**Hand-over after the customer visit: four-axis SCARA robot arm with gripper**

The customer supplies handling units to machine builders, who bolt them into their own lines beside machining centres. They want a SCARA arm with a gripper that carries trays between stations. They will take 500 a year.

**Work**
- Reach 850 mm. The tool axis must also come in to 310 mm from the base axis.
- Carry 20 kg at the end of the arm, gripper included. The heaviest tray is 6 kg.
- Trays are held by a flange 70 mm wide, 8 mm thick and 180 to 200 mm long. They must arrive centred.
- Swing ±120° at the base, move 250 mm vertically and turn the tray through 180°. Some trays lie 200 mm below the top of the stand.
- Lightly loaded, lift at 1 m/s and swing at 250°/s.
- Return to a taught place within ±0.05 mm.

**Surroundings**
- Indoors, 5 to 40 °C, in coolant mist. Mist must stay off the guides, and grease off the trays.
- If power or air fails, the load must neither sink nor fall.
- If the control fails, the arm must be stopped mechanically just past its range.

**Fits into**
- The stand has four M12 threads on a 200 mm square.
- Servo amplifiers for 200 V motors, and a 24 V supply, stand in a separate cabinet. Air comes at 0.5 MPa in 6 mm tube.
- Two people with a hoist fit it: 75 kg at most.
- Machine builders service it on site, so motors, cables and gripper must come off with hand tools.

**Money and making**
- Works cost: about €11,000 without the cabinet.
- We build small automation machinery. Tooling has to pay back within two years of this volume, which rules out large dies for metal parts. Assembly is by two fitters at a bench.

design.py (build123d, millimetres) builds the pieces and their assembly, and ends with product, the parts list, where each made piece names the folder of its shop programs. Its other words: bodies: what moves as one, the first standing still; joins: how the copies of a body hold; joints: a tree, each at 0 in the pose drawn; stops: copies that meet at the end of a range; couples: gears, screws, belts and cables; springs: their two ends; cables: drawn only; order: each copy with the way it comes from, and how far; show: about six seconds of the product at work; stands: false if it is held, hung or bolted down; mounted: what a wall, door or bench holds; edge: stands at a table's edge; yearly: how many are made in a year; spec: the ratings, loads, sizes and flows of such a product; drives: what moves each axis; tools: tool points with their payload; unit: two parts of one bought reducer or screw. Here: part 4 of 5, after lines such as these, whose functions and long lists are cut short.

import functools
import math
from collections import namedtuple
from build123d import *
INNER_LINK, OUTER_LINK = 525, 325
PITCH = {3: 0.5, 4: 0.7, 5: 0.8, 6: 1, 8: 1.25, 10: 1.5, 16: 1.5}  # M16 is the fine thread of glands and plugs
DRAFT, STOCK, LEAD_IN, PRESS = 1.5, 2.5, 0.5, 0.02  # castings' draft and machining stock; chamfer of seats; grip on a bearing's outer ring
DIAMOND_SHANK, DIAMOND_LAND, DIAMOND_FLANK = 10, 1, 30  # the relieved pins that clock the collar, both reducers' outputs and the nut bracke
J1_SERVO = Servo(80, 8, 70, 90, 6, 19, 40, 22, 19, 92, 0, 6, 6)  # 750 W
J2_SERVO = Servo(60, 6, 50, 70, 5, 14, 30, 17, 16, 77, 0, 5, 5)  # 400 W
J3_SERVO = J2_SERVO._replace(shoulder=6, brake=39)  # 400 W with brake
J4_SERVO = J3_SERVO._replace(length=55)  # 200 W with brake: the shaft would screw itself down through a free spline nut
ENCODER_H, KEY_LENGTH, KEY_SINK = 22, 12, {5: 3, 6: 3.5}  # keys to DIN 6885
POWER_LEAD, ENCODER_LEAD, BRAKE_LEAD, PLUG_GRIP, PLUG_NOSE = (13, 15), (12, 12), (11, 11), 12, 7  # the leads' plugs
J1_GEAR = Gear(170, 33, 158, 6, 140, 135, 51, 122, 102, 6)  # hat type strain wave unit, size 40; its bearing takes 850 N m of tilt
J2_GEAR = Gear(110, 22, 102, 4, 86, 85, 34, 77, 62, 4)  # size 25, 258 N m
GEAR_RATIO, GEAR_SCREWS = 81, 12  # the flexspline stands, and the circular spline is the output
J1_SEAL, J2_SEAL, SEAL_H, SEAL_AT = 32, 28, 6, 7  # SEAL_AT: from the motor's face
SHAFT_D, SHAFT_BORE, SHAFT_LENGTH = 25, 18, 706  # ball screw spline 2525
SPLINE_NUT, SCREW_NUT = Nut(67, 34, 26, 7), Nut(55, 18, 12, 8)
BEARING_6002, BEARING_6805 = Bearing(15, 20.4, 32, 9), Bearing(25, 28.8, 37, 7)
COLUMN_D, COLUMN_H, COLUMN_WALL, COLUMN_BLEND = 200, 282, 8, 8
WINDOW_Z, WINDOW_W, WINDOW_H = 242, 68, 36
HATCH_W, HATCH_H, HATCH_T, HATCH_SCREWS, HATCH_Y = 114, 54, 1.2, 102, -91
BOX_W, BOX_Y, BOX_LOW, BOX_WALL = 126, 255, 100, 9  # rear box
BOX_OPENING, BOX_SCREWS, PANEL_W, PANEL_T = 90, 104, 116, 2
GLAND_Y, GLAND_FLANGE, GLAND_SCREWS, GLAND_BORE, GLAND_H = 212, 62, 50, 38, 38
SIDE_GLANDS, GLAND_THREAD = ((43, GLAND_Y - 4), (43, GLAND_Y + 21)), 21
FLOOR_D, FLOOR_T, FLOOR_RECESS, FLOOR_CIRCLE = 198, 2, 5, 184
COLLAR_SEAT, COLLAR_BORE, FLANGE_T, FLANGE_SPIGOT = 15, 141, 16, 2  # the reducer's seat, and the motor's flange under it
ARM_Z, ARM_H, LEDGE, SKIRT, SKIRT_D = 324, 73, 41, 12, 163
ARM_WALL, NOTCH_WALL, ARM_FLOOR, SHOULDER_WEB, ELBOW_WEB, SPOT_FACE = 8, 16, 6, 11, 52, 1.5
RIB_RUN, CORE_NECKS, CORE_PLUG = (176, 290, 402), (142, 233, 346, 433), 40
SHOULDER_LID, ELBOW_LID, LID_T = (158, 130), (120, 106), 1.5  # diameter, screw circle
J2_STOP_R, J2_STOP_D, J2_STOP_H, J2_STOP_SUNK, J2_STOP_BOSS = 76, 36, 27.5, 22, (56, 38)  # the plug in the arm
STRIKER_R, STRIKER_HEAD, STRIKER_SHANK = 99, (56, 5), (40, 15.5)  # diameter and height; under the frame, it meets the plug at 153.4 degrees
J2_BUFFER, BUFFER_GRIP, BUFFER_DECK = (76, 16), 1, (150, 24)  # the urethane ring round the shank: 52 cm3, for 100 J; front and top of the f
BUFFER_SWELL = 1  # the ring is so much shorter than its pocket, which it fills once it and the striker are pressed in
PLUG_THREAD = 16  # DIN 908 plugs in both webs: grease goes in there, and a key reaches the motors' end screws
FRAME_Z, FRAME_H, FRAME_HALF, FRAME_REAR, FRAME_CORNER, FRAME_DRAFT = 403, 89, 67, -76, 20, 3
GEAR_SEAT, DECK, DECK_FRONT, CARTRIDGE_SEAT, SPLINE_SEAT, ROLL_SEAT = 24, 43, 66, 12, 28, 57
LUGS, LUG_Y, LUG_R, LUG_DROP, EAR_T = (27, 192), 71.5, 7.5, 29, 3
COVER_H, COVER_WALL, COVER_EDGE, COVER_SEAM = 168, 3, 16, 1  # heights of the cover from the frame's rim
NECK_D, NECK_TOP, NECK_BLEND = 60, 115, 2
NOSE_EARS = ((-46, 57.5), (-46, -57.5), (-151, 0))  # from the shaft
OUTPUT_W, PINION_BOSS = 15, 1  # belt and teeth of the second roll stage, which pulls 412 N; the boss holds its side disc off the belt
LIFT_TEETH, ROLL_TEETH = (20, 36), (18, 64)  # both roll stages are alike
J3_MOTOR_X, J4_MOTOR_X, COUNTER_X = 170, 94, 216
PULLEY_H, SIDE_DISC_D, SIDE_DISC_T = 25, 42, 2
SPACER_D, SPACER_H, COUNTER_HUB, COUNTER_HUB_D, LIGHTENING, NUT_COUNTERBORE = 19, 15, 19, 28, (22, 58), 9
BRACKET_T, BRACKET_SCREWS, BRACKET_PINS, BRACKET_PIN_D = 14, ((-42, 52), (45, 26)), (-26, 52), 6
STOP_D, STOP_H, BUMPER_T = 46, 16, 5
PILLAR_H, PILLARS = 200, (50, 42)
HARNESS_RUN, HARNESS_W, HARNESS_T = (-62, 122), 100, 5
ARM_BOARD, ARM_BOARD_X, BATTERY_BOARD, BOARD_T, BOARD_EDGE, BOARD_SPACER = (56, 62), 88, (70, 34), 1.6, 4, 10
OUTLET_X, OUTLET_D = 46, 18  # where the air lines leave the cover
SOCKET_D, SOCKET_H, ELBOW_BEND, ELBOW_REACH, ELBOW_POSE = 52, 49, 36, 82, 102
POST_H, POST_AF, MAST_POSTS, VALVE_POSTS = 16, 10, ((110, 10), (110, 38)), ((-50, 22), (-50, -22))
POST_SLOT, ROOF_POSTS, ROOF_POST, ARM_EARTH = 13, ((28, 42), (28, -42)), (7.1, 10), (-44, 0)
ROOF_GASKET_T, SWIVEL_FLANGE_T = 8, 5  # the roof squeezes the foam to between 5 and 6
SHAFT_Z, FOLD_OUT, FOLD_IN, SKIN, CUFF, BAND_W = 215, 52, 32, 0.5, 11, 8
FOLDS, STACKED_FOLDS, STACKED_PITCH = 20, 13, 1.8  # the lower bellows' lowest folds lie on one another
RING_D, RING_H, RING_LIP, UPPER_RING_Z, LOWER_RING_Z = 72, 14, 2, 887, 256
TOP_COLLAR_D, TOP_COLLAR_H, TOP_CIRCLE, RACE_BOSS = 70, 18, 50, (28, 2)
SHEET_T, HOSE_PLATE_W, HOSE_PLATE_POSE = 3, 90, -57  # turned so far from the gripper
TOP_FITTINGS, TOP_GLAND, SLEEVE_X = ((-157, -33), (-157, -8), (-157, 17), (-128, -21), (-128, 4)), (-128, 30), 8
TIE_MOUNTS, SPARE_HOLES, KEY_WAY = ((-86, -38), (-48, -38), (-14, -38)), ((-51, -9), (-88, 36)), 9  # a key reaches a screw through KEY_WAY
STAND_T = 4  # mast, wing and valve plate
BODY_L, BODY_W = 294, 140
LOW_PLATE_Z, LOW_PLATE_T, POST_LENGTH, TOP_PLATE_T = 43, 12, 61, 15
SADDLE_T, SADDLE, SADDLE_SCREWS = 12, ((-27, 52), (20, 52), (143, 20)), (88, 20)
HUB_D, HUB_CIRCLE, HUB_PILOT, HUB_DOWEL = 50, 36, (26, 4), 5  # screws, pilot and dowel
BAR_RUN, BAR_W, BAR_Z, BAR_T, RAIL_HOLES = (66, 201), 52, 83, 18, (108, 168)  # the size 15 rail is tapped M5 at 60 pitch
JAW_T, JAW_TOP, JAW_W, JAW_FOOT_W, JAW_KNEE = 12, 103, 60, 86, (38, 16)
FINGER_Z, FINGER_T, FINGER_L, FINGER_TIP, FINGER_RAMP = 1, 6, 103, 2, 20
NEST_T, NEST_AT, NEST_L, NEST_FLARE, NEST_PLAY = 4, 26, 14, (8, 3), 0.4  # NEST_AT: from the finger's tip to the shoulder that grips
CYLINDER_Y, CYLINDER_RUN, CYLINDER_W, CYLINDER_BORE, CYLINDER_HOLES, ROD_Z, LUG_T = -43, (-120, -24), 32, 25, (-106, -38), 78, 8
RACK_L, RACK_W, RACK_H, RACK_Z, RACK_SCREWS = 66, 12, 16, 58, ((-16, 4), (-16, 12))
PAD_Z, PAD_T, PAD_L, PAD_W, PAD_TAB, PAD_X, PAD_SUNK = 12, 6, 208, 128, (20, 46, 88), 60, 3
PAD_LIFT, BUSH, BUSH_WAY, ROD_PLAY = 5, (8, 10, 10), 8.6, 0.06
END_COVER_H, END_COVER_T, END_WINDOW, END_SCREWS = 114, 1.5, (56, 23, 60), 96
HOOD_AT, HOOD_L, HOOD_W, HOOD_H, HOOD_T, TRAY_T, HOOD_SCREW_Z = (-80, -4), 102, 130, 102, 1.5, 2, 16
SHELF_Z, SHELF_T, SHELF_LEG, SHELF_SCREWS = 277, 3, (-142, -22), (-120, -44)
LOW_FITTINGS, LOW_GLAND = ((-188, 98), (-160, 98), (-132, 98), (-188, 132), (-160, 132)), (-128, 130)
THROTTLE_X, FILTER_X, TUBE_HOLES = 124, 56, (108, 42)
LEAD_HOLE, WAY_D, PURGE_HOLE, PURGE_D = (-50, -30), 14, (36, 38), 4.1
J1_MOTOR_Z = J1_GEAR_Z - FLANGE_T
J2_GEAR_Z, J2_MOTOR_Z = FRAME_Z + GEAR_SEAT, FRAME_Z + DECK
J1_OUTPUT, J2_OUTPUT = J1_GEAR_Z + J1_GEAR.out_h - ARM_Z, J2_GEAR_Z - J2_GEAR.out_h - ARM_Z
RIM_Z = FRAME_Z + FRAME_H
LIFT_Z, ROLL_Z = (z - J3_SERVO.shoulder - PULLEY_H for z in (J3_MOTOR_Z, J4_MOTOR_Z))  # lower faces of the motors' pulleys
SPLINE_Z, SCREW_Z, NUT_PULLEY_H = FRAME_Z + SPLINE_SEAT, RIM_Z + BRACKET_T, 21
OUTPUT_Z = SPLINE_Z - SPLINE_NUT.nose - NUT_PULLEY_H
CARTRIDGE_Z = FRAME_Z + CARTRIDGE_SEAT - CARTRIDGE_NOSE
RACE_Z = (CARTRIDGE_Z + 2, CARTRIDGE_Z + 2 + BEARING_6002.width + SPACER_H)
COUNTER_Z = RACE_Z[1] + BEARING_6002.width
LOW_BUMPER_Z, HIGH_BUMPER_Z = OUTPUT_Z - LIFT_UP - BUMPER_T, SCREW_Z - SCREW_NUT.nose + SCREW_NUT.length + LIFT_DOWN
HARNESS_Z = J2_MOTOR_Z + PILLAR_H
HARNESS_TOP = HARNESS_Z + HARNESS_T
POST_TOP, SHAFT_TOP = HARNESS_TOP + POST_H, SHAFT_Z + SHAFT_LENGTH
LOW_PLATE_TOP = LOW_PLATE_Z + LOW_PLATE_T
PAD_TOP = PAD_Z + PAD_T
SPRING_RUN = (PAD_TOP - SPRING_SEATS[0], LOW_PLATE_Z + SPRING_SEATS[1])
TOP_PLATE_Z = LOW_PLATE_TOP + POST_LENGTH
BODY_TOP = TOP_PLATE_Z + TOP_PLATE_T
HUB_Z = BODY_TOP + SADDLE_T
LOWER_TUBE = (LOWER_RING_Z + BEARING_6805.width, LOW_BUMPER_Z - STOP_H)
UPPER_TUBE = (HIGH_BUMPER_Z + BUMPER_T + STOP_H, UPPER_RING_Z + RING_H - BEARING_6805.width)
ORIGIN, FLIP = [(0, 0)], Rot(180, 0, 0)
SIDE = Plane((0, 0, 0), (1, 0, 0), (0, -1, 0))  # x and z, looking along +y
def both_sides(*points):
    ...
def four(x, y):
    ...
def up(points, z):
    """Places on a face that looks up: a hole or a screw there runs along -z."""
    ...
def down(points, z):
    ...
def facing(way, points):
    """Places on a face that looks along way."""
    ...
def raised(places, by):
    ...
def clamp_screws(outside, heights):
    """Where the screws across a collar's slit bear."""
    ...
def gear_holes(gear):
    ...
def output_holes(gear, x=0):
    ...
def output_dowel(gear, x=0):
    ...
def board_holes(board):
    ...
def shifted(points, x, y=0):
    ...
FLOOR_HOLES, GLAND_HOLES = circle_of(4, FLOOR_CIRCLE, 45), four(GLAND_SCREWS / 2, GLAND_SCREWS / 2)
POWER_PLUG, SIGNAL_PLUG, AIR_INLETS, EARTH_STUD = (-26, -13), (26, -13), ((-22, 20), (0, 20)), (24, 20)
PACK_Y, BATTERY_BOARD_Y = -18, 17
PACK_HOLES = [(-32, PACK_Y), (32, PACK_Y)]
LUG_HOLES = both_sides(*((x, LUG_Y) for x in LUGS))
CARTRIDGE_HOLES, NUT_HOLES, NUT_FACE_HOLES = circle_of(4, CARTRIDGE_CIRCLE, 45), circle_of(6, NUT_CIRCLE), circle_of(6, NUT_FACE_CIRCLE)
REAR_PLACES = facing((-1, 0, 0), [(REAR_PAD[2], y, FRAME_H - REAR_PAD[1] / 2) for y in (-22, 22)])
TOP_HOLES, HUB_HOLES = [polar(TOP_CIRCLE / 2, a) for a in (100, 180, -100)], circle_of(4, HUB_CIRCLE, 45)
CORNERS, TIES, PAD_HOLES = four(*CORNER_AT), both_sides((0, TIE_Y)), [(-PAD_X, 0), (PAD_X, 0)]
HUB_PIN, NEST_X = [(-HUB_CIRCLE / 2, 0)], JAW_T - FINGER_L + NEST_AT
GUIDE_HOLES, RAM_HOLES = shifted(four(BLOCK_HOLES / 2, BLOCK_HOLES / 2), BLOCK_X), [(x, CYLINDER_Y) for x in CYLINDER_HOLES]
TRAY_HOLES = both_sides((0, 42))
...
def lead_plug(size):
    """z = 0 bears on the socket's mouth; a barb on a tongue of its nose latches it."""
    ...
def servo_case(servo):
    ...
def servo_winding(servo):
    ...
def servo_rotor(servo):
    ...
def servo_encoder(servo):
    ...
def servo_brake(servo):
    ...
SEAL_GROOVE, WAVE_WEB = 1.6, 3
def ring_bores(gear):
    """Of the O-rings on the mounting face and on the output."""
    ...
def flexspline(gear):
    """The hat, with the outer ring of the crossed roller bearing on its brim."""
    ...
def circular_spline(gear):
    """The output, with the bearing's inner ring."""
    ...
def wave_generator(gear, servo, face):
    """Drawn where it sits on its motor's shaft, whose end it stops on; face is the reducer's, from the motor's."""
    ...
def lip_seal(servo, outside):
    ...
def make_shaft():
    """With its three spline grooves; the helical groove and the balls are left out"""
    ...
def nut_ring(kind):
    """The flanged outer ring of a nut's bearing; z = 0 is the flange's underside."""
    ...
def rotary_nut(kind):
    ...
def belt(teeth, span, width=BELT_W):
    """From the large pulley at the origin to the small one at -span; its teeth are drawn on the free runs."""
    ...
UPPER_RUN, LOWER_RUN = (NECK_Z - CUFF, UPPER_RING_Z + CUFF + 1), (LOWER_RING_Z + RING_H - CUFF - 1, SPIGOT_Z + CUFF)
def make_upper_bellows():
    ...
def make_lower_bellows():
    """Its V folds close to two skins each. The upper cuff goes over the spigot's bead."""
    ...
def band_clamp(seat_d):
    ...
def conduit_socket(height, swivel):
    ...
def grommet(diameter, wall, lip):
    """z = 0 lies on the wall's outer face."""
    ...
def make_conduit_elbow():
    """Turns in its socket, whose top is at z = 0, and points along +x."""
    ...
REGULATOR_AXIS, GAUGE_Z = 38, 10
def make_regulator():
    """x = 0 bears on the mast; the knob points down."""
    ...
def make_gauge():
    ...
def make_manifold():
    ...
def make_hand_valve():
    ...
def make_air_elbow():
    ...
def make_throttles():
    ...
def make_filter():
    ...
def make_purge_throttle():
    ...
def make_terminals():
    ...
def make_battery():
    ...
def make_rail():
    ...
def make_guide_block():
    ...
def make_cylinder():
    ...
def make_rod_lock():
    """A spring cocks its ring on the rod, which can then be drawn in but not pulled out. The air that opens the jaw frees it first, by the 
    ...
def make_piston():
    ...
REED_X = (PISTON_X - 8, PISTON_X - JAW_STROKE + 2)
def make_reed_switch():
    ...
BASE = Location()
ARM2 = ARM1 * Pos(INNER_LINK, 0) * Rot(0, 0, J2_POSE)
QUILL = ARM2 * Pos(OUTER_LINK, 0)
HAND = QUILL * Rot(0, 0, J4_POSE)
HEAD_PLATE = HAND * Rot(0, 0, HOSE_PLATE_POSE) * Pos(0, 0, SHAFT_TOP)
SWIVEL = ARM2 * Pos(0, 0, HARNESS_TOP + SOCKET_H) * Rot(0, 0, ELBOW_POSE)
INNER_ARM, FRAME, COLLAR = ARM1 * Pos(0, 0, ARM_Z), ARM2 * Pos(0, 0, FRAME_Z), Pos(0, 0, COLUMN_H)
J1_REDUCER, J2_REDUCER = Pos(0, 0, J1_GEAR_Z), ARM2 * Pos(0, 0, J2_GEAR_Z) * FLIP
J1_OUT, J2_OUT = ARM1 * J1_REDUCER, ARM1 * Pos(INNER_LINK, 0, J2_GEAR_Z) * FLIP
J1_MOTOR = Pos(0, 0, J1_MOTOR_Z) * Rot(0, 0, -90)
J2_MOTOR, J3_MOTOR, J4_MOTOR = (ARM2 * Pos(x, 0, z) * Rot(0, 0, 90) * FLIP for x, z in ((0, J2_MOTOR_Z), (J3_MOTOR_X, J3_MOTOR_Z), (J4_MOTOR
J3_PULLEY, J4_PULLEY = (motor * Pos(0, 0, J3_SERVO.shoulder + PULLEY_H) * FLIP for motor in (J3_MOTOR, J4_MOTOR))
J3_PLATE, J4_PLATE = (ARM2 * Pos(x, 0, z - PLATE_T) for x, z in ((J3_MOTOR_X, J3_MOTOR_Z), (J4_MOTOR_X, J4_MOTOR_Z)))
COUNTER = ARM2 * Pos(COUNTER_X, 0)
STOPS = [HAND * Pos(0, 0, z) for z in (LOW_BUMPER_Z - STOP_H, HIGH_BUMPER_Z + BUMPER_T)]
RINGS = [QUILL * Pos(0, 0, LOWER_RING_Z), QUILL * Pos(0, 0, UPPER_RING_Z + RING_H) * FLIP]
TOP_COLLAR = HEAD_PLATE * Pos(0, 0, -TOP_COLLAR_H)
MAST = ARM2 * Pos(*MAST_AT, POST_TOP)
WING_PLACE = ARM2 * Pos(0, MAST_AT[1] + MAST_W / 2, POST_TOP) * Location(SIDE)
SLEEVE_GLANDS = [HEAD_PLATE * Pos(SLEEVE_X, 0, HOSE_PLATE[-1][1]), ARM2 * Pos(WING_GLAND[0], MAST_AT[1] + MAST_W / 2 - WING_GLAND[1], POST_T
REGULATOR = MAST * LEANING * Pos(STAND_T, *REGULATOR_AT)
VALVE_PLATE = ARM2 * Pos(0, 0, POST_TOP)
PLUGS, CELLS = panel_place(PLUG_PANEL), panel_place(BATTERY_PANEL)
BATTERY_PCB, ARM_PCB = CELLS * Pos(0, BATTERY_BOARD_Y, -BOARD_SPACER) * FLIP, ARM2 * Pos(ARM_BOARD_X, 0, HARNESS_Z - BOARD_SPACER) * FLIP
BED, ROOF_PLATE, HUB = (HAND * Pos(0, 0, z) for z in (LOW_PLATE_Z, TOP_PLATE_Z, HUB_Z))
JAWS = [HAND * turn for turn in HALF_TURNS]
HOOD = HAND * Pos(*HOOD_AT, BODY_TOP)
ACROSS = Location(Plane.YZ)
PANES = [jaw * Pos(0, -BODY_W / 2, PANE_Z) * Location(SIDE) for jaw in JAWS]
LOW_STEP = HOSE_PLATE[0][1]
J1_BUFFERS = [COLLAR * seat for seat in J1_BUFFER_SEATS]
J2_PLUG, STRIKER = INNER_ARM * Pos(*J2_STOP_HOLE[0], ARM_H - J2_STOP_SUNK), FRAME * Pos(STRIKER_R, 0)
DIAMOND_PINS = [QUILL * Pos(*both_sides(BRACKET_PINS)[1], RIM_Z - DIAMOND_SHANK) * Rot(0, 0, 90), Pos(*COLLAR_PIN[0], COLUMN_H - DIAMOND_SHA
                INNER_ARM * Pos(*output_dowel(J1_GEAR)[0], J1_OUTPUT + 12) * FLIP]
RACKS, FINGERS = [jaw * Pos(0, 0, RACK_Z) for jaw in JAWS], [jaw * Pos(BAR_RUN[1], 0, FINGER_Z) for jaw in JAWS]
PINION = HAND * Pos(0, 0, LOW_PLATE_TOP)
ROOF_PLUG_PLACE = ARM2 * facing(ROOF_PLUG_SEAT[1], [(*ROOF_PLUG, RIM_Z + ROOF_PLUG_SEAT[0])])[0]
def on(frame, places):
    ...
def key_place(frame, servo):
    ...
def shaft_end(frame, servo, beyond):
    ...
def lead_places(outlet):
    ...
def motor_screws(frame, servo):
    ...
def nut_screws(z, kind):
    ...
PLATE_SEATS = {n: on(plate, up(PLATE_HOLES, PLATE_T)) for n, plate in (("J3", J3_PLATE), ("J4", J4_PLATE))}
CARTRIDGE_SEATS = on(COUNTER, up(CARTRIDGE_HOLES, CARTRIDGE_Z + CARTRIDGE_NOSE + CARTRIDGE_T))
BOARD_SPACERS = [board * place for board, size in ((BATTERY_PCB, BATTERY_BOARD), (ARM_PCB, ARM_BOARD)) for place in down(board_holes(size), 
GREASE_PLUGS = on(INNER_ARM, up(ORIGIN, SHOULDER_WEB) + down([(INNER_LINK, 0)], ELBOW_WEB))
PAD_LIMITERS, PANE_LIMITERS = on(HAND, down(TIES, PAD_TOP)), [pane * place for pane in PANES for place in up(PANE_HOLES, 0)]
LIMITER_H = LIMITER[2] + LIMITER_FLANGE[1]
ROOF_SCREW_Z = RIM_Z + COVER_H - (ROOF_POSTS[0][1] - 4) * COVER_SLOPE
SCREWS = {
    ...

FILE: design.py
    "Earth screw": ("ISO4762 M5x16", "base", on(PLUGS, down([EARTH_STUD], 0))),
    "Battery screw": ("ISO4762 M3x6", "base", on(CELLS, up([*PACK_HOLES, *shifted(board_holes(BATTERY_BOARD), 0, BATTERY_BOARD_Y)], PANEL_T))),
    "Battery board screw": ("ISO4762 M3x6", "base", on(BATTERY_PCB, up(board_holes(BATTERY_BOARD), BOARD_T))),
    "J1 reducer screw": ("ISO4762 M6x60", "base", down(gear_holes(J1_GEAR), J1_MOTOR_Z)),
    "J1 motor screw": ("ISO4762 M6x18", "base", motor_screws(J1_MOTOR, J1_SERVO)),
    "J1 end screw": ("ISO4762 M6x16", "J1 rotor", [shaft_end(J1_MOTOR, J1_SERVO, WAVE_WEB + 2.5)]),
    "J1 output screw": ("ISO4762 M6x30", "inner arm", on(INNER_ARM, up(output_holes(J1_GEAR), SHOULDER_WEB))),
    "Shoulder lid screw": ("ISO7380 M4x8", "inner arm", on(INNER_ARM, up(lid_holes(SHOULDER_LID), ARM_H))),
    "Elbow lid screw": ("ISO7380 M4x8", "inner arm", on(INNER_ARM, down(lid_holes(ELBOW_LID, INNER_LINK), 0))),
    "J2 output screw": ("ISO4762 M4x25", "inner arm", on(INNER_ARM, down(output_holes(J2_GEAR, INNER_LINK), ELBOW_WEB))),
    "J2 stop screw": ("ISO10642 M8x45", "inner arm", raised([J2_PLUG], J2_STOP_H)),
    "J2 reducer screw": ("ISO4762 M4x30", "outer arm", on(J2_REDUCER, up(gear_holes(J2_GEAR), J2_GEAR.ring_h))),
    "J2 motor screw": ("ISO4762 M5x14", "outer arm", motor_screws(J2_MOTOR, J2_SERVO)),
    "J2 end screw": ("ISO4762 M5x14", "J2 rotor", [shaft_end(J2_MOTOR, J2_SERVO, WAVE_WEB + 2)]),
    "J3 motor screw": ("ISO4762 M5x12", "outer arm", motor_screws(J3_MOTOR, J3_SERVO)),
    "J4 motor screw": ("ISO4762 M5x12", "outer arm", motor_screws(J4_MOTOR, J4_SERVO)),
    "J3 plate screw": ("ISO4762 M5x16", "outer arm", raised(PLATE_SEATS["J3"], 1)),
    "J4 plate screw": ("ISO4762 M5x16", "outer arm", raised(PLATE_SEATS["J4"], 1)),
    "J3 end screw": ("ISO7380 M5x10", "J3 rotor", on(J3_PULLEY, down(ORIGIN, -SIDE_DISC_T))),
    "J4 end screw": ("ISO7380 M5x10", "J4 rotor", on(J4_PULLEY, down(ORIGIN, -SIDE_DISC_T))),
    "Pinion screw": ("ISO7380 M5x10", "countershaft", on(COUNTER, down(ORIGIN, OUTPUT_Z - PINION_BOSS - SIDE_DISC_T))),
    "Counter pulley screw": ("ISO7380 M5x10", "countershaft", on(COUNTER, up(ORIGIN, COUNTER_Z + COUNTER_HUB + 2))),
    "Cartridge screw": ("ISO4762 M5x18", "outer arm", raised(CARTRIDGE_SEATS, 1)),
    "Spline ring screw": ("ISO4762 M4x16", "outer arm", nut_screws(SPLINE_Z, SPLINE_NUT)),
    "Screw ring screw": ("ISO4762 M4x18", "outer arm", nut_screws(SCREW_Z, SCREW_NUT)),
    "Spline pulley screw": ("ISO4762 M5x25", "spline nut", on(HAND, down(NUT_FACE_HOLES, OUTPUT_Z + 6))),
    "Lift pulley screw": ("ISO4762 M5x25", "screw nut", on(QUILL, down(NUT_FACE_HOLES, LIFT_Z + 6))),
    "Bracket screw": ("ISO4762 M6x18", "outer arm", on(QUILL, up(both_sides(*BRACKET_SCREWS), SCREW_Z - 6.5))),
    "Pillar screw": ("ISO7380 M6x12", "outer arm", on(ARM2, up(four(*PILLARS), HARNESS_TOP))),
    "Socket screw": ("ISO7380 M4x10", "outer arm", on(ARM2, down(GLAND_HOLES, HARNESS_Z))),
    "Spacer screw": ("ISO4762 M3x10", "outer arm", on(ARM2, up(shifted(board_holes(ARM_BOARD), ARM_BOARD_X), HARNESS_TOP))),
    "Arm board screw": ("ISO4762 M3x6", "outer arm", on(ARM_PCB, up(board_holes(ARM_BOARD), BOARD_T))),
    "Cover screw": ("ISO7380 M4x10", "outer arm", on(ARM2, up(LUG_HOLES, RIM_Z + EAR_T))),
    "Nose screw": ("ISO7380 M4x10", "outer arm", on(QUILL, down(NOSE_EARS, FRAME_Z - EAR_T))),
    "Roof screw": ("ISO7380 M4x10", "outer arm", on(ARM2, up(ROOF_POSTS, ROOF_SCREW_Z))),
    "Bonding screw": ("ISO4762 M5x10", "outer arm", on(ARM2, down([ARM_EARTH], HARNESS_Z))),
    "Post screw": ("ISO7380 M6x12", "outer arm", on(ARM2, down(MAST_POSTS + VALVE_POSTS, HARNESS_Z))),
    "Mast screw": ("ISO4762 M6x12", "outer arm", on(ARM2, up(MAST_POSTS, POST_TOP + STAND_T))),
    "Regulator screw": ("ISO4762 M5x12", "outer arm", on(MAST, REGULATOR_PLACES)),
    "Wing screw": ("ISO7380 M5x10", "outer arm", on(MAST, raised(WING_PLACES, STAND_T))),
    "Web screw": ("ISO4762 M5x8", "outer arm", on(MAST, STUD_PLACE)),
    "Valve plate screw": ("ISO7380 M6x12", "outer arm", on(ARM2, up(VALVE_POSTS, POST_TOP + STAND_T))),
    "Rear screw": ("ISO7380 M5x12", "outer arm", on(FRAME, raised(REAR_PLACES, STAND_T))),
    "Valve screw": ("ISO4762 M4x10", "outer arm", on(VALVE_PLATE, raised(VALVE_PLACES, 6))),
    "Stop screw": ("ISO4762 M5x16", "shaft", [stop * place for stop in STOPS for place in clamp_screws(STOP_D, [STOP_H / 2])]),
    "Top clamp screw": ("ISO4762 M5x20", "shaft", on(TOP_COLLAR, clamp_screws(TOP_COLLAR_D, [TOP_COLLAR_H / 2]))),
    "Hose plate screw": ("ISO4762 M5x12", "shaft", on(HEAD_PLATE, up(TOP_HOLES, SHEET_T))),
    "Hub clamp screw": ("ISO4762 M5x18", "shaft", on(HUB, clamp_screws(HUB_D, HUB_CLAMPS))),
    "Hub screw": ("ISO4762 M6x40", "shaft", on(ROOF_PLATE, down(HUB_HOLES, 0))),
    "Saddle screw": ("ISO4762 M5x16", "shaft", on(HAND, up(both_sides(SADDLE_SCREWS), HUB_Z - 5.5))),
    "Upper post screw": ("ISO4762 M6x18", "shaft", on(HAND, up(CORNERS, BODY_TOP - 6.5))),
    "Lower post screw": ("ISO4762 M6x16", "shaft", on(BED, down(CORNERS, 6))),
    "Pad screw": ("ISO7380 M4x12", "pad", raised(PAD_LIMITERS, LIMITER_H)),
    "Block screw": ("ISO4762 M4x12", "shaft", on(BED, down(both_jaws(GUIDE_HOLES), 4.5))),
    "Cylinder screw": ("ISO4762 M5x12", "shaft", on(BED, down(both_jaws(RAM_HOLES), 5.5))),
    "End cover screw": ("ISO7380 M4x8", "shaft", [HAND * place for z in END_HEIGHTS for place in raised(end_places(LOW_PLATE_Z + z), END_COVER_T)]),
    "Pane screw": ("ISO7380 M4x12", "shaft", raised(PANE_LIMITERS, LIMITER_H)),
    "Tray screw": ("ISO4762 M4x14", "shaft", on(HOOD, up(TRAY_HOLES, TRAY_T + 4))),
    "Hood screw": ("ISO7380 M4x6", "shaft", on(HOOD, hood_places(0))),

    "Shelf screw": ("ISO7380 M5x10", "shaft", on(ROOF_PLATE, raised(SHELF_PLACES, SHELF_T))),
    "Fitting screw": ("ISO4762 M4x14", "shaft", on(HUB, up(THROTTLE_HOLES + FILTER_HOLES, 6))),
}
# These stand on both jaws, the right one's first
for name, size, places in (("Rail screw", "ISO4762 M5x20", up([(x, 0) for x in RAIL_HOLES], BAR_Z + BAR_T - 5.5)),
                           ("Jaw screw", "ISO4762 M6x16", on(Pos(0, 0, BAR_Z), raised(bar_places(BAR_RUN[1], JAW_HOLES), JAW_T - 6.5))),
                           ("Lug screw", "ISO4762 M5x18", on(Pos(0, 0, BAR_Z), raised(bar_places(BAR_RUN[0], LUG_SCREWS), LUG_T))),
                           ("Rod screw", "ISO4762 M5x18", facing((1, 0, 0), [(BAR_RUN[0], CYLINDER_Y, ROD_Z)])),
                           ("Rack screw", "ISO4762 M4x16", on(Pos(0, 0, RACK_Z), raised(RACK_PLACES, LUG_T))),
                           ("Nest screw", "ISO10642 M4x10", up(shifted(NEST_HOLES, BAR_RUN[1]), JAW_FOOT + NEST_T)),
                           ("Finger screw", "ISO10642 M5x16", down([(BAR_RUN[1] + JAW_T / 2, y) for y in FINGER_HOLES], FINGER_Z))):
    SCREWS[name] = (size, "jaws", [jaw * place for jaw in JAWS for place in places])


def screws(name):
    size, _, places = SCREWS[name]
    return [place * screw(size) for place in places]


def many(places, piece):
    return [place * piece for place in places]


if __name__ == "__main__":
    assembly = Compound(children=[
        BASE * make_base(),  # Base-1
        Pos(0, 0, FLOOR_RECESS - FLOOR_T) * make_floor_plate(),  # Floor plate-1
        Pos(0, HATCH_Y, WINDOW_Z) * Location(SIDE) * make_hatch(),  # Hatch-1
        BASE * make_hatch_seal(),  # Hatch seal-1
        Location(REAR.offset(BOX_Y)) * make_panel_gasket(),  # Panel gasket-1
        PLUGS * make_plug_panel(),  # Plug panel-1
        CELLS * make_battery_cover(),  # Battery cover-1
        PLUGS * Pos(*POWER_PLUG, PANEL_T) * receptacle((6, 8), (13, 16)),  # Power receptacle-1
        PLUGS * Pos(*SIGNAL_PLUG, PANEL_T) * receptacle((6, 6), (12, 11.5), (18, 17)),  # Signal receptacle-1
        *many([PLUGS * Pos(*EARTH_STUD, PANEL_T), ARM2 * Pos(*ARM_EARTH, HARNESS_TOP)], nut(5, 8, 4.7)),  # Earth nut
        CELLS * Pos(0, PACK_Y) * FLIP * make_battery(),  # Battery-1
        BATTERY_PCB * make_battery_board(),  # Battery board-1
        Pos(0, GLAND_Y, COLUMN_H) * conduit_socket(GLAND_H, False),  # Conduit gland-1
        COLLAR * make_collar(),  # Collar-1
        COLLAR * make_j1_stop(),  # J1 stop-1
        *many(J1_BUFFERS, make_j1_buffer()),  # J1 buffer
        Pos(0, 0, J1_MOTOR_Z) * make_j1_motor_flange(),  # J1 motor flange-1
        J1_MOTOR * servo_case(J1_SERVO),  # J1 motor-1
        J1_MOTOR * servo_winding(J1_SERVO),  # J1 stator-1
        J1_MOTOR * servo_rotor(J1_SERVO),  # J1 rotor-1
        J1_MOTOR * servo_encoder(J1_SERVO),  # J1 encoder-1
        key_place(J1_MOTOR, J1_SERVO) * key(6),  # J1 key-1
        J1_MOTOR * Pos(0, 0, SEAL_AT) * lip_seal(J1_SERVO, J1_SEAL),  # J1 lip seal-1
        J1_REDUCER * flexspline(J1_GEAR),  # J1 flexspline-1
        J1_OUT * circular_spline(J1_GEAR),  # J1 circular spline-1
        J1_MOTOR * wave_generator(J1_GEAR, J1_SERVO, FLANGE_T),  # J1 wave generator-1
        shaft_end(J1_MOTOR, J1_SERVO, WAVE_WEB) * ring(6.4, 26, 2.5),  # J1 end washer-1
        J1_REDUCER * Pos(0, 0, SEAL_GROOVE / 2) * o_ring(ring_bores(J1_GEAR)[0]),  # J1 housing O-ring-1
        J1_OUT * Pos(0, 0, J1_GEAR.out_h - SEAL_GROOVE / 2) * o_ring(ring_bores(J1_GEAR)[1]),  # J1 output O-ring-1
        INNER_ARM * make_inner_arm(),  # Inner arm-1
        *many([INNER_ARM * Pos(x, 0) for x in CORE_NECKS], make_core_plug()),  # Core plug
        *many(GREASE_PLUGS, make_grease_plug()),  # Grease plug
        INNER_ARM * Pos(0, 0, ARM_H - LID_T) * make_shoulder_lid(),  # Shoulder lid-1
        INNER_ARM * Pos(INNER_LINK, 0) * make_elbow_lid(),  # Elbow lid-1
        FRAME * make_frame(),  # Frame-1
        J2_PLUG * make_j2_stop(),  # J2 stop-1
        STRIKER * Pos(0, 0, BUFFER_SWELL) * ring(STRIKER_SHANK[0] - BUFFER_GRIP, J2_BUFFER[0] + BUFFER_GRIP, J2_BUFFER[1] - BUFFER_SWELL),  # J2 buffer-1
        STRIKER * make_j2_striker(),  # J2 striker-1
        J2_MOTOR * servo_case(J2_SERVO),  # J2 motor-1
        J2_MOTOR * servo_winding(J2_SERVO),  # J2 stator-1
        J2_MOTOR * servo_rotor(J2_SERVO),  # J2 rotor-1
        J2_MOTOR * servo_encoder(J2_SERVO),  # J2 encoder-1
        J2_MOTOR * Pos(0, 0, SEAL_AT) * lip_seal(J2_SERVO, J2_SEAL),  # J2 lip seal-1
        J2_REDUCER * flexspline(J2_GEAR),  # J2 flexspline-1
        J2_OUT * circular_spline(J2_GEAR),  # J2 circular spline-1
        J2_MOTOR * wave_generator(J2_GEAR, J2_SERVO, DECK - GEAR_SEAT),  # J2 wave generator-1
        J2_REDUCER * Pos(0, 0, SEAL_GROOVE / 2) * o_ring(ring_bores(J2_GEAR)[0]),  # J2 housing O-ring-1
        J2_OUT * Pos(0, 0, J2_GEAR.out_h - SEAL_GROOVE / 2) * o_ring(ring_bores(J2_GEAR)[1]),  # J2 output O-ring-1
        J3_MOTOR * servo_case(J3_SERVO),  # J3 motor-1
        J3_MOTOR * servo_winding(J3_SERVO),  # J3 stator-1
        J3_MOTOR * servo_rotor(J3_SERVO),  # J3 rotor-1
        J3_MOTOR * servo_brake(J3_SERVO),  # J3 brake-1
        J3_MOTOR * servo_encoder(J3_SERVO),  # J3 encoder-1
        J4_MOTOR * servo_case(J4_SERVO),  # J4 motor-1
        J4_MOTOR * servo_winding(J4_SERVO),  # J4 stator-1
        J4_MOTOR * servo_rotor(J4_SERVO),  # J4 rotor-1
        J4_MOTOR * servo_brake(J4_SERVO),  # J4 brake-1
        J4_MOTOR * servo_encoder(J4_SERVO),  # J4 encoder-1
        *many(lead_places(power_outlet), lead_plug(POWER_LEAD)),  # Power plug
        *many(lead_places(encoder_outlet), lead_plug(ENCODER_LEAD)),  # Encoder plug
        *many(lead_places(brake_outlet), lead_plug(BRAKE_LEAD)),  # Brake plug
        *many([key_place(motor, J2_SERVO) for motor in (J2_MOTOR, J3_MOTOR, J4_MOTOR)], key(5)),  # Key
        COUNTER * Pos(BEARING_6002.bore / 2 - KEY_SINK[5], 0, OUTPUT_Z + COUNTER_KEY) * key(5),  # Key-4
        *many([shaft_end(J2_MOTOR, J2_SERVO, WAVE_WEB), COUNTER * Pos(0, 0, COUNTER_Z + COUNTER_HUB)], ring(5.3, 18, 2)),  # End washer
        *many([J3_PLATE, J4_PLATE], make_motor_plate()),  # Motor plate
        *many(PLATE_SEATS["J3"] + PLATE_SEATS["J4"] + CARTRIDGE_SEATS, ring(5.3, 10, 1)),  # Washer
        J3_PULLEY * make_lift_motor_pulley(),  # Lift motor pulley-1
        J4_PULLEY * make_roll_motor_pulley(),  # Roll motor pulley-1
        *many([place * Pos(0, 0, -SIDE_DISC_T) for place in (J3_PULLEY, J4_PULLEY, COUNTER * Pos(0, 0, OUTPUT_Z - PINION_BOSS))], make_side_disc()),  # Side disc
        COUNTER * Pos(0, 0, CARTRIDGE_Z) * make_cartridge(),  # Cartridge-1
        *many([COUNTER * Pos(0, 0, z) for z in RACE_Z], outer_race(BEARING_6002)),  # Cartridge outer race
        *many([COUNTER * Pos(0, 0, z) for z in RACE_Z], inner_race(BEARING_6002)),  # Cartridge inner race
        COUNTER * Pos(0, 0, RACE_Z[1] - SPACER_H) * make_race_spacer(),  # Race spacer-1
        COUNTER * Pos(0, 0, OUTPUT_Z) * make_countershaft(),  # Countershaft-1
        COUNTER * Pos(0, 0, COUNTER_Z + COUNTER_HUB) * FLIP * make_counter_pulley(),  # Counter pulley-1
        QUILL * Pos(0, 0, SPLINE_Z) * nut_ring(SPLINE_NUT),  # Spline nut ring-1
        HAND * Pos(0, 0, SPLINE_Z) * rotary_nut(SPLINE_NUT),  # Spline nut-1
        HAND * Pos(0, 0, OUTPUT_Z) * make_spline_nut_pulley(),  # Spline nut pulley-1
        QUILL * Pos(0, 0, RIM_Z) * make_nut_bracket(),  # Nut bracket-1
        QUILL * Pos(*BRACKET_PINS, RIM_Z - 10) * ring(0, BRACKET_PIN_D, 20),  # Dowel-1
        *many(DIAMOND_PINS, diamond_pin(BRACKET_PIN_D, 20)),  # Diamond pin
        INNER_ARM * Pos(*output_dowel(J2_GEAR, INNER_LINK)[0], J2_OUTPUT - DIAMOND_SHANK) * diamond_pin(J2_GEAR.dowel, 16),  # Elbow dowel-1
        QUILL * Pos(0, 0, SCREW_Z) * nut_ring(SCREW_NUT),  # Screw nut ring-1
        QUILL * Pos(0, 0, SCREW_Z) * rotary_nut(SCREW_NUT),  # Screw nut-1
        QUILL * Pos(0, 0, LIFT_Z) * make_screw_nut_pulley(),  # Screw nut pulley-1
        QUILL * Pos(0, 0, LIFT_Z + 1) * belt(LIFT_TEETH, OUTER_LINK - J3_MOTOR_X),  # Lift belt-1
        COUNTER * Pos(0, 0, ROLL_Z + 1) * belt(ROLL_TEETH, COUNTER_X - J4_MOTOR_X),  # First roll belt-1
        QUILL * Pos(0, 0, OUTPUT_Z) * belt(ROLL_TEETH, OUTER_LINK - COUNTER_X, OUTPUT_W),  # Second roll belt-1
        HAND * Pos(0, 0, SHAFT_Z) * make_shaft(),  # Shaft-1
        *many(STOPS, make_stop_collar()),  # Stop collar
        *many([HAND * Pos(0, 0, z) for z in (LOW_BUMPER_Z, HIGH_BUMPER_Z)], ring(SHAFT_D - 0.6, 38, BUMPER_T)),  # Bumper
        *many(on(ARM2, up(four(*PILLARS), J2_MOTOR_Z)), pillar(6, 10, PILLAR_H, 10)),  # Pillar
        ARM2 * Pos(0, 0, HARNESS_Z) * make_harness_plate(),  # Harness plate-1
        ARM2 * Pos(0, 0, HARNESS_TOP) * make_roof_gasket(),  # Roof gasket-1
        *many(BOARD_SPACERS, nut(3, 5.5, BOARD_SPACER)),  # Board spacer
        ARM_PCB * make_arm_board(),  # Arm board-1
        ARM2 * Pos(0, 0, HARNESS_TOP) * conduit_socket(SOCKET_H, True),  # Swivel socket-1
        SWIVEL * make_conduit_elbow(),  # Swivel elbow-1
        ARM2 * Pos(0, 0, RIM_Z) * make_left_cover(),  # Left cover-1
        ARM2 * Pos(0, 0, RIM_Z) * make_right_cover(),  # Right cover-1
        ARM2 * Pos(0, 0, RIM_Z) * seam_seal(0),  # Back seam seal-1
        ARM2 * Pos(0, 0, RIM_Z) * seam_seal(1),  # Roof seam seal-1
        ARM2 * Pos(0, 0, RIM_Z) * seam_seal(2),  # Nose seam seal-1
        ARM2 * Pos(0, 0, RIM_Z) * make_rim_seal(),  # Rim seal-1
        ROOF_PLUG_PLACE * make_roof_plug(),  # Roof plug-1
        ARM2 * Pos(OUTLET_X, 0, RIM_Z + COVER_H) * grommet(OUTLET_D, COVER_WALL, 2.5),  # Cover grommet-1
        ARM2 * Pos(OUTLET_X, 0, HARNESS_TOP) * grommet(OUTLET_D, HARNESS_T, 0.7),  # Plate grommet-1
        QUILL * Pos(0, 0, FRAME_Z) * make_nose_cover(),  # Nose cover-1
        QUILL * Pos(0, 0, LOWER_RUN[0]) * make_lower_bellows(),  # Lower bellows-1
        QUILL * Pos(0, 0, UPPER_RUN[0]) * make_upper_bellows(),  # Upper bellows-1
        QUILL * Pos(0, 0, LOWER_TUBE[0]) * make_lower_tube(),  # Lower tube-1
        QUILL * Pos(0, 0, UPPER_TUBE[0]) * make_upper_tube(),  # Upper tube-1
        *many(RINGS, make_bellows_ring()),  # Bellows ring
        *many(RINGS, outer_race(BEARING_6805)),  # Ring outer race
        *many(RINGS, inner_race(BEARING_6805)),  # Ring inner race
        *many([QUILL * Pos(0, 0, z) * Rot(0, 0, 60) for z in (LOWER_RUN[1] - BAND_W, UPPER_RUN[0])], band_clamp(NECK_D)),  # Neck clamp
        *many([place * Pos(0, 0, RING_LIP) * Rot(0, 0, angle) for place, angle in zip(RINGS, (-150, -100))], band_clamp(RING_D)),  # Ring clamp
        TOP_COLLAR * make_top_collar(),  # Top collar-1
        HEAD_PLATE * make_hose_plate(),  # Hose plate-1
        *many(on(HEAD_PLATE, up(TIE_MOUNTS, SHEET_T)), make_tie_mount()),  # Tie mount
        *many(on(HEAD_PLATE, up(TOP_FITTINGS, LOW_STEP + SHEET_T)), make_elbow_union()),  # Elbow union
        *many(SLEEVE_GLANDS, bulkhead(*SLEEVE_GLAND)),  # Sleeve gland
        *many(on(PLUGS, up(AIR_INLETS, PANEL_T)) + on(HAND, up(LOW_FITTINGS, SHELF_Z)), bulkhead(*UNION)),  # Union
        *many([HEAD_PLATE * Pos(*TOP_GLAND, LOW_STEP + SHEET_T), *up(SIDE_GLANDS, COLUMN_H)], bulkhead(*CABLE_GLAND)),  # Cable gland
        HAND * Pos(*LOW_GLAND, SHELF_Z) * make_sensor_socket(),  # Sensor socket-1
        HAND * Pos(*LOW_GLAND, SHELF_Z) * make_sensor_plug(),  # Sensor plug-1
        *many(on(PLUGS, down(AIR_INLETS, 0)) + on(HAND, down(LOW_FITTINGS, SHELF_Z - SHELF_T)) + on(HEAD_PLATE, down(TOP_FITTINGS, LOW_STEP)), nut(12, 14, 4)),  # Union nut
        *many([HEAD_PLATE * Pos(*TOP_GLAND, LOW_STEP) * FLIP, HAND * Pos(*LOW_GLAND, SHELF_Z - SHELF_T) * FLIP], nut(16, 19, 4)),  # Gland nut
        *many(on(PLUGS, down([POWER_PLUG, SIGNAL_PLUG], 0)), nut(28, 32, 5)),  # Lock nut
        *many([gland * Pos(0, 0, -t) * FLIP for gland, t in zip(SLEEVE_GLANDS, (SHEET_T, STAND_T))], nut(25, 30, 5)),  # Sleeve nut
        *many(on(ARM2, up(MAST_POSTS + VALVE_POSTS, HARNESS_TOP)), nut(6, POST_AF, POST_H)),  # Post
        *many(on(ARM2, up(ROOF_POSTS, HARNESS_Z)), ring(4, *ROOF_POST)),  # Roof post
        MAST * make_mast(),  # Mast-1
        WING_PLACE * make_wing(),  # Wing-1
        REGULATOR * make_regulator(),  # Regulator-1
        REGULATOR * Pos(REGULATOR_AXIS, -25, GAUGE_Z) * Location(SIDE) * make_gauge(),  # Gauge-1
        VALVE_PLATE * make_valve_plate(),  # Valve plate-1
        VALVE_PLATE * MANIFOLD_PLACE * make_manifold(),  # Manifold-1
        VALVE_PLATE * HAND_VALVE_PLACE * make_hand_valve(),  # Hand valve-1
        *many(on(VALVE_PLATE, AIR_ELBOW_PLACES), make_air_elbow()),  # Air elbow
        HUB * make_tool_hub(),  # Tool hub-1
        HUB * Pos(*HUB_PIN[0], -22) * ring(0, HUB_DOWEL, 30),  # Hub dowel-1
        HUB * raised(CATCH_PLACE, -0.5)[0] * make_catch_screw(),  # Catch screw-1
        HAND * Pos(0, 0, BODY_TOP) * make_saddle(),  # Saddle-1
        ROOF_PLATE * make_top_plate(),  # Top plate-1
        BED * make_bottom_plate(),  # Bottom plate-1
        *many(on(HAND, up(CORNERS, LOW_PLATE_TOP)), make_corner_post()),  # Corner post
        *many(on(HAND, up(TIES, LOW_PLATE_TOP - BUSH[2]) + up(TIES, TOP_PLATE_Z)), ring(BUSH[0], BUSH[1] + PRESS, BUSH[2])),  # Guide bush
        *many(on(HAND, up(TIES, PAD_TOP)), make_tie_post()),  # Tie post
        *many(on(HAND, up(PAD_HOLES, SPRING_RUN[0])), make_pad_spring()),  # Pad spring

        HAND * Pos(0, 0, PAD_Z) * make_pad(),  # Pad-1
        *many(PAD_LIMITERS + PANE_LIMITERS, make_limiter()),  # Limiter
        *many([jaw * Pos(0, 0, LOW_PLATE_TOP) for jaw in JAWS], make_guide_block()),  # Guide block
        *many([jaw * Pos(0, 0, LOW_PLATE_TOP) for jaw in JAWS], make_rail()),  # Rail
        *many([jaw * Pos(0, 0, LOW_PLATE_TOP) for jaw in JAWS], make_cylinder()),  # Cylinder
        *many([jaw * Pos(0, 0, LOW_PLATE_TOP) for jaw in JAWS], make_rod_lock()),  # Rod lock
        *many([jaw * Pos(0, 0, LOW_PLATE_TOP) for jaw in JAWS], make_piston()),  # Piston
        *many([jaw * Pos(x, CYLINDER_Y + 8, LOW_PLATE_TOP + 40) for jaw in JAWS for x in REED_X], make_reed_switch()),  # Reed switch
        *many([jaw * Pos(0, 0, BAR_Z) for jaw in JAWS], make_slide_bar()),  # Slide bar
        *many([jaw * Pos(BAR_RUN[0] - LUG_T, 0, BAR_MID) * ACROSS for jaw in JAWS], make_drive_lug()),  # Drive lug
        *many(RACKS, make_rack()),  # Rack
        PINION * make_pinion(),  # Pinion-1
        PINION * make_pinion_pin(),  # Pinion pin-1
        *many([jaw * Pos(BAR_RUN[1], 0, JAW_FOOT) * ACROSS for jaw in JAWS], make_jaw()),  # Jaw
        *many(FINGERS, make_finger()),  # Finger
        *many(raised(FINGERS, FINGER_T), make_nest()),  # Nest
        *many([jaw * Pos(BODY_L / 2, 0, LOW_PLATE_Z) * ACROSS for jaw in JAWS], make_end_cover()),  # End cover
        *many(PANES, make_pane()),  # Pane
        HOOD * make_tray(),  # Tray-1
        *many(on(HOOD, hood_places(HOOD_T)), make_press_nut()),  # Press nut
        HOOD * Pos(0, 0, TRAY_T) * make_terminals(),  # Terminal strip-1
        HOOD * make_hood(),  # Hood-1
        ROOF_PLATE * make_shelf(),  # Shelf-1
        HOOD * inlet_place(HOOD_W / 2 - HOOD_T) * grommet(INLET_D, TRAY_T, 0.7),  # Tray grommet-1
        HOOD * inlet_place(BODY_W / 2 + SHELF_T - HOOD_AT[1]) * grommet(INLET_D, SHELF_T, 0.7),  # Shelf grommet-1
        HUB * Pos(THROTTLE_X, 0) * make_throttles(),  # Throttle block-1
        HUB * Pos(FILTER_X, 0) * make_filter(),  # Filter-1
        HUB * Pos(*PURGE_HOLE) * make_purge_throttle(),  # Purge throttle-1
        *screws("Floor screw"),  # Floor screw
        *screws("Collar screw"),  # Collar screw
        *screws("Rim screw"),  # Rim screw
        *screws("Hatch screw"),  # Hatch screw
        *screws("Panel screw"),  # Panel screw
        *screws("Gland screw"),  # Gland screw
        *screws("J1 stop screw"),  # J1 stop screw
        *screws("Buffer screw"),  # Buffer screw
        *screws("Earth screw"),  # Earth screw
        *screws("Battery screw"),  # Battery screw
        *screws("Battery board screw"),  # Battery board screw
        *screws("J1 reducer screw"),  # J1 reducer screw
        *screws("J1 motor screw"),  # J1 motor screw
        *screws("J1 end screw"),  # J1 end screw
        *screws("J1 output screw"),  # J1 output screw
        *screws("Shoulder lid screw"),  # Shoulder lid screw
        *screws("Elbow lid screw"),  # Elbow lid screw
        *screws("J2 output screw"),  # J2 output screw
        *screws("J2 stop screw"),  # J2 stop screw
        *screws("J2 reducer screw"),  # J2 reducer screw
        *screws("J2 motor screw"),  # J2 motor screw
        *screws("J2 end screw"),  # J2 end screw
        *screws("J3 motor screw"),  # J3 motor screw
        *screws("J4 motor screw"),  # J4 motor screw
        *screws("J3 plate screw"),  # J3 plate screw
        *screws("J4 plate screw"),  # J4 plate screw
        *screws("J3 end screw"),  # J3 end screw
        *screws("J4 end screw"),  # J4 end screw
        *screws("Pinion screw"),  # Pinion screw
        *screws("Counter pulley screw"),  # Counter pulley screw
        *screws("Cartridge screw"),  # Cartridge screw
        *screws("Spline ring screw"),  # Spline ring screw
        *screws("Screw ring screw"),  # Screw ring screw
        *screws("Spline pulley screw"),  # Spline pulley screw
        *screws("Lift pulley screw"),  # Lift pulley screw
        *screws("Bracket screw"),  # Bracket screw
        *screws("Pillar screw"),  # Pillar screw
        *screws("Socket screw"),  # Socket screw
        *screws("Spacer screw"),  # Spacer screw
        *screws("Arm board screw"),  # Arm board screw
        *screws("Cover screw"),  # Cover screw
        *screws("Nose screw"),  # Nose screw
        *screws("Roof screw"),  # Roof screw
        *screws("Bonding screw"),  # Bonding screw
        *screws("Post screw"),  # Post screw
        *screws("Mast screw"),  # Mast screw
        *screws("Regulator screw"),  # Regulator screw
        *screws("Wing screw"),  # Wing screw
        *screws("Web screw"),  # Web screw
        *screws("Valve plate screw"),  # Valve plate screw
        *screws("Rear screw"),  # Rear screw
        *screws("Valve screw"),  # Valve screw
        *screws("Stop screw"),  # Stop screw
        *screws("Top clamp screw"),  # Top clamp screw
        *screws("Hose plate screw"),  # Hose plate screw
        *screws("Hub clamp screw"),  # Hub clamp screw
        *screws("Hub screw"),  # Hub screw
        *screws("Saddle screw"),  # Saddle screw
        *screws("Upper post screw"),  # Upper post screw
        *screws("Lower post screw"),  # Lower post screw
        *screws("Pad screw"),  # Pad screw
        *screws("Block screw"),  # Block screw
        *screws("Cylinder screw"),  # Cylinder screw
        *screws("End cover screw"),  # End cover screw
        *screws("Pane screw"),  # Pane screw
        *screws("Tray screw"),  # Tray screw
        *screws("Hood screw"),  # Hood screw
        *screws("Shelf screw"),  # Shelf screw
        *screws("Fitting screw"),  # Fitting screw
        *screws("Rail screw"),  # Rail screw
        *screws("Jaw screw"),  # Jaw screw
        *screws("Lug screw"),  # Lug screw
        *screws("Rod screw"),  # Rod screw
        *screws("Rack screw"),  # Rack screw
        *screws("Nest screw"),  # Nest screw
        *screws("Finger screw"),  # Finger screw
    ])


# ================================================================ pieces
PAINT, COVER, ZINC, DARK, BLACK, GREY = "#b9b9ad paint", "#b9b9ad plastic", "zinc steel", "#5d584f paint", "black plastic", "#8b8d8c plastic"
CAST, ALLOY, SHEET, STAINLESS, STEEL = "aluminium A356", "aluminium 6061-T6", "steel DC01", "stainless steel 304", "steel C45"
MADE = {
    "Base": (CAST, PAINT), "Inner arm": (CAST, PAINT), "Frame": (CAST, PAINT), "Collar": (ALLOY, PAINT),
    "Hatch": (SHEET, PAINT), "Floor plate": (SHEET, ZINC), "Plug panel": (SHEET, PAINT), "Battery cover": (SHEET, PAINT),
    "Shoulder lid": (STAINLESS, "stainless steel"), "Elbow lid": (STAINLESS, "stainless steel"),
    **{name: ("ABS V0", COVER) for name in ("Left cover", "Right cover", "Nose cover")},
    "Battery board": ("FR4", "green plastic"), "Arm board": ("FR4", "green plastic"),
    **{name: (ALLOY, "aluminium") for name in ("Lift motor pulley", "Roll motor pulley", "Counter pulley", "Screw nut pulley", "Spline nut pulley",
                                               "Cartridge", "Nut bracket", "Bellows ring", "Top collar")},
    "Countershaft": (STEEL, "blackened steel"), "Race spacer": ("mild steel S235", "steel"), "Stop collar": (STEEL, "blackened steel"), "Tool hub": (STEEL, "blackened steel"),
    "Motor plate": ("mild steel S235", ZINC), "Harness plate": ("mild steel S235", ZINC), "Side disc": (SHEET, ZINC),
    **{name: ("structural steel S355", ZINC) for name in ("Mast", "Wing", "Valve plate")}, "Hose plate": ("aluminium 5052-H32", "aluminium"),
    **{name: (ALLOY, DARK) for name in ("Top plate", "Bottom plate", "Saddle", "Corner post", "Slide bar", "Jaw", "Drive lug")},
    "Tie post": ("stainless steel 303", "stainless steel"),
    **{name: (STAINLESS, "stainless steel") for name in ("Finger", "End cover", "Hood", "Tray", "Shelf", "Lower tube", "Upper tube")},
    "Pane": ("PC", "clear"), "Pad": ("PC", "clear"),
    "J1 motor flange": (ALLOY, "aluminium"), "J2 stop": (STEEL, "blackened steel"), "Nest": ("mild steel S235", "blackened steel"),
    "Rack": (STEEL, "blackened steel"), "Pinion": ("phosphor bronze", "bronze"), "Pad spring": (STAINLESS, "stainless steel"),
    "J1 stop": ("aluminium 7075-T6", "aluminium"), "J2 striker": (STEEL, "blackened steel"), "Panel gasket": ("foam", "black rubber"), "Roof gasket": ("foam", "black rubber"),
}


FINE = {12: 1, 16: 1.5, 25: 1.5, 28: 1}  # pitches of unions, glands and receptacles


def thread(places, d, depth, male=False, pitch=None):
    return [{"male": male, "d": d, "pitch": pitch or PITCH[d], "from": list(p.position), "to": list((p * Pos(0, 0, -depth)).position)} for p in places]


def bought(name, material, finish, grams, *threads):
    return {"bought": name, "material": material, "finish": finish, "grams": grams, **({"threads": sum(threads, [])} if threads else {})}


def servo_pieces(axis, servo, name, grams):
    name = f"AC servo motor {name}, with 17-bit absolute encoder"
    pieces = {f"{axis} motor": bought(name, "aluminium", "#2c2e30 paint", grams[0]), f"{axis} stator": bought(name, "copper", "copper", grams[1]),
              f"{axis} rotor": bought(name, "steel", "steel", grams[2], thread(up(ORIGIN, servo.reach), servo.end_screw, 14)), f"{axis} encoder": bought(name, "PBT-GF30", BLACK, grams[3])}
    return pieces | ({f"{axis} brake": bought(name, "steel", "#55585c paint", grams[4])} if servo.brake else {})


def gear_pieces(axis, gear, size, tilt, grams):
    name = f"hat type strain wave reducer size {size}, {GEAR_RATIO - 1}:1 ({GEAR_RATIO}:1 at the circular spline), with crossed roller bearing for {tilt} N m of tilt"
    return {f"{axis} flexspline": bought(name, "steel", "steel", grams[0]), f"{axis} wave generator": bought(name, "steel", "steel", grams[2]),
            f"{axis} circular spline": bought(name, "steel", "steel", grams[1], thread(up(output_holes(gear), gear.out_h), gear.screw, 2.5 * gear.screw)),
            **{f"{axis} {face} O-ring": {"bought": f"ORING {bore}x2"} for face, bore in zip(("housing", "output"), ring_bores(gear))}}


def panel_thread(fitting):
    return thread(up(ORIGIN, 0), fitting[0], fitting[3] - 6, True, FINE[fitting[0]])


def lock_nut(d, height, grams):
    return bought(f"lock nut M{d}x{FINE[d]}", "brass", "nickel", grams, thread(up(ORIGIN, height), d, height, pitch=FINE[d]))


def spacer(d, height, stud, grams):
    return bought(f"hexagon spacer M{d} x {height}, male and female", "steel", ZINC, grams, thread(up(ORIGIN, 0), d, stud, True), thread(up(ORIGIN, height), d, 2 * d))


SPLINE_UNIT, SWIVEL_UNIT = "ball screw spline 25 x 25 lead, 706 long, with two rotary nuts", "swivel conduit elbow NW36"
GUIDE_UNIT, RAM_UNIT = "profile rail guide size 15, 133 long, tapped from behind", "air cylinder 25 x 50, double acting, with a spring-applied one-way rod lock of 245 N and two 24 V reed switches"
BOUGHT = {
    **servo_pieces("J1", J1_SERVO, "750 W 200 V 2.4 N m", (700, 1350, 700, 150)), **servo_pieces("J2", J2_SERVO, "400 W 200 V 1.3 N m", (380, 660, 380, 80)),
    **servo_pieces("J3", J3_SERVO, "400 W 200 V 1.3 N m and 24 V 8 W brake of 1.9 N m", (380, 660, 420, 80, 560)),
    **servo_pieces("J4", J4_SERVO, "200 W 200 V 0.64 N m and 24 V 8 W brake of 1.3 N m", (280, 360, 270, 80, 480)),
    **{f"{name} plug": bought(f"keyed, latching motor plug, {rating}", "PBT-GF30", BLACK, 4)
       for name, rating in (("Power", "4 ways, 250 V 15 A"), ("Encoder", "7 ways, 50 V 1 A"), ("Brake", "2 ways, 50 V 1 A"))},
    **gear_pieces("J1", J1_GEAR, 40, 850, (2300, 2150, 650)), **gear_pieces("J2", J2_GEAR, 25, 258, (620, 540, 150)),
    "J1 lip seal": bought(f"shaft seal {J1_SERVO.shoulder_d}x{J1_SEAL}x{SEAL_H}", "rubber NBR", "black rubber", 3),
    "J2 lip seal": bought(f"shaft seal {J2_SERVO.shoulder_d}x{J2_SEAL}x{SEAL_H}", "rubber NBR", "black rubber", 3),
    "J1 key": bought("parallel key DIN 6885 6x6x12", "steel", "steel", 3), "Key": bought("parallel key DIN 6885 5x5x12", "steel", "steel", 2),
    "J1 end washer": bought("shaft end washer 6.4x26x2.5", "steel", "steel", 10), "End washer": bought("shaft end washer 5.3x18x2", "steel", "steel", 4),
    "J1 buffer": bought("single-use crash absorber 30x50x24, 510 J in 13 mm at 39 kN: pre-crushed 5052 aluminium honeycomb, cell 3.2, foil 0.15, 28 MPa, "
                        "with a back plate 53 x 1 and a face skin of 0.5, counterbored for two M4", "aluminium", "aluminium", 17),
    "J2 buffer": bought("urethane spring ring 39x77x15, 95 Shore A", "TPU", "#a8742c plastic", 62),
    **{f"{name} seal": bought(f"self-adhesive closed-cell EPDM foam tape {size}, {length} long", "foam", "black rubber", grams) for name, size, length, grams in (
        ("Hatch", "9 x 2", 230, 0.4), ("Rim", "4 x 4", 1100, 2.5), ("Back seam", "3 x 1.5", 180, 0.1), ("Roof seam", "3 x 1.5", 215, 0.2), ("Nose seam", "3 x 1.5", 135, 0.1))},
    "Limiter": bought("flanged spacer sleeve 4.2x6x3.2, flange 10", "stainless steel", "stainless steel", 0.6),
    "Core plug": bought("cup plug DIN 443, 40 mm", "steel", ZINC, 19), "Roof plug": bought("blanking plug for a hole of 8", "TPE", COVER, 0.4),
    "Tie mount": bought("self-adhesive cable tie mount 12 x 12, with tie", "PA6", "#a9b08a plastic", 0.9),
    "Catch screw": bought("set screw ISO 4028 M8x16, dog point", "steel", "blackened steel", 5, thread(up(ORIGIN, 0), 8, 12, True)),
    "Pinion pin": bought("shoulder screw ISO 7379 8x20, M6", "steel", "steel", 15, thread(up(ORIGIN, 0), 6, 11, True)),
    "Guide bush": bought("PTFE-lined wrapped bush 8x10x10", "bronze", "bronze", 2),
    "Grease plug": bought("screw plug DIN 908 M16x1.5 with a captive seal", "steel", ZINC, 22, thread(up(ORIGIN, 0), PLUG_THREAD, 12, True)),
    "Press nut": bought("self-clinching nut M4 for 2 mm stainless sheet", "stainless steel", "stainless steel", 1, thread(up(ORIGIN, 0), 4, TRAY_T + 3)),
    "Shaft": bought(SPLINE_UNIT, "steel", "steel", 1250), "Spline nut ring": bought(SPLINE_UNIT, "steel", "steel", 260), "Screw nut ring": bought(SPLINE_UNIT, "steel", "steel", 190),
    "Spline nut": bought(SPLINE_UNIT, "steel", "steel", 340, thread(down(NUT_FACE_HOLES, -SPLINE_NUT.nose), 5, 11)),
    "Screw nut": bought(SPLINE_UNIT, "steel", "steel", 270, thread(down(NUT_FACE_HOLES, -SCREW_NUT.nose), 5, 11)),
    "Bumper": bought("urethane damper washer 24.4x38x5", "TPU", "#a8742c plastic", 4),
    "Lift belt": bought("timing belt 450-5M-12", "rubber CR", "black rubber", 20), "First roll belt": bought("timing belt 460-5M-12", "rubber CR", "black rubber", 20),
    "Second roll belt": bought("high-torque timing belt 435-5M-15, 540 N working pull", "rubber CR", "black rubber", 24),
    "Cartridge inner race": {"bought": "BEARING 6002"}, "Cartridge outer race": {"bought": "BEARING 6002"},
    "Ring inner race": {"bought": "BEARING 6805"}, "Ring outer race": {"bought": "BEARING 6805"},
    "Washer": {"bought": "ISO7089 M5"}, "Earth nut": {"bought": "ISO4032 M5"}, "Dowel": {"bought": "ISO2338 6x20"},
    "Elbow dowel": bought("diamond dowel pin 4x16, hardened and ground, r6 shank 10 long", "steel", "steel", 1.4), "Hub dowel": {"bought": "ISO2338 5x30"},
    "Diamond pin": bought("diamond dowel pin 6x20, hardened and ground, r6 shank 10 long", "steel", "steel", 3.5),
    "Upper bellows": bought(f"urethane bellows 104 x {FOLDS} folds, 24 to 340 long, plain cuffs", "TPU", "#bfad68 plastic", 190),
    "Lower bellows": bought(f"urethane bellows 104 x {FOLDS} folds, 24 to 340 long, one beaded cuff", "TPU", "#bfad68 plastic", 150),
    **{name: bought(f"hose clip {size} x 8, band 0.8 thick", "stainless steel", "stainless steel", 15) | {"flexible": True} for name, size in (("Neck clamp", "50-70"), ("Ring clamp", "60-80"))},
    "Conduit gland": bought("flanged conduit gland NW36 with strain relief", "PA6", "#3d4247 plastic", 50), "Swivel socket": bought(SWIVEL_UNIT, "aluminium", "#4d5256 paint", 150, thread(down(GLAND_HOLES, 0), 4, SWIVEL_FLANGE_T)),
    "Swivel elbow": bought(SWIVEL_UNIT, "PA6", "#4d5256 plastic", 110),
    **{f"{name} grommet": bought(f"grommet for a hole of {d} in a wall of {wall}", "rubber EPDM", "black rubber", 2)
       for name, d, wall in (("Cover", OUTLET_D, COVER_WALL), ("Plate", OUTLET_D, HARNESS_T), ("Tray", INLET_D, TRAY_T), ("Shelf", INLET_D, SHELF_T))},
    "Pillar": spacer(6, PILLAR_H, 10, 133), "Roof post": {"bought": f"STANDOFF M4x{ROOF_POST[1]}"},
    "Post": bought(f"hexagon spacer M6 x {POST_H}", "steel", ZINC, 8, thread(up(ORIGIN, POST_H), 6, POST_H)),
    "Board spacer": bought("hexagon spacer M3 x 10", "brass", "nickel", 1.5, thread(up(ORIGIN, BOARD_SPACER), 3, BOARD_SPACER)),
    **{f"{name} receptacle": bought(f"keyed circular jam-nut receptacle M28x1 with a flat, {rating}", "aluminium", "#44463f paint", 45, panel_thread(RECEPTACLE))
       for name, rating in (("Power", "20 ways, 250 V 20 A"), ("Signal", "37 ways, 50 V 5 A"))},
    "Battery": bought("battery pack, five ER3 lithium cells 3.6 V in a holder with two M3 inserts", "ABS", "#5b3f86 plastic", 60, thread(down(shifted(PACK_HOLES, 0, -PACK_Y), 0), 3, 5.5)),
    "Union": bought("push-in bulkhead union 6 mm", "brass", "nickel", 16, panel_thread(UNION)), "Elbow union": bought("push-in bulkhead elbow 6 mm", "brass", "nickel", 24, panel_thread(UNION)),
    "Cable gland": bought("cable gland M16x1.5", "brass", "nickel", 24, panel_thread(CABLE_GLAND)), "Sleeve gland": bought("sleeve gland M25x1.5", "PA6", BLACK, 14, panel_thread(SLEEVE_GLAND)),
    "Sensor socket": bought("keyed circular panel socket M16, 8 ways, 60 V 3 A", "brass", "nickel", 20, panel_thread(SENSOR_SOCKET),
                            thread(up(ORIGIN, SENSOR_SOCKET[2]), 16, SENSOR_SOCKET[2] - 5, True, 0.75)),
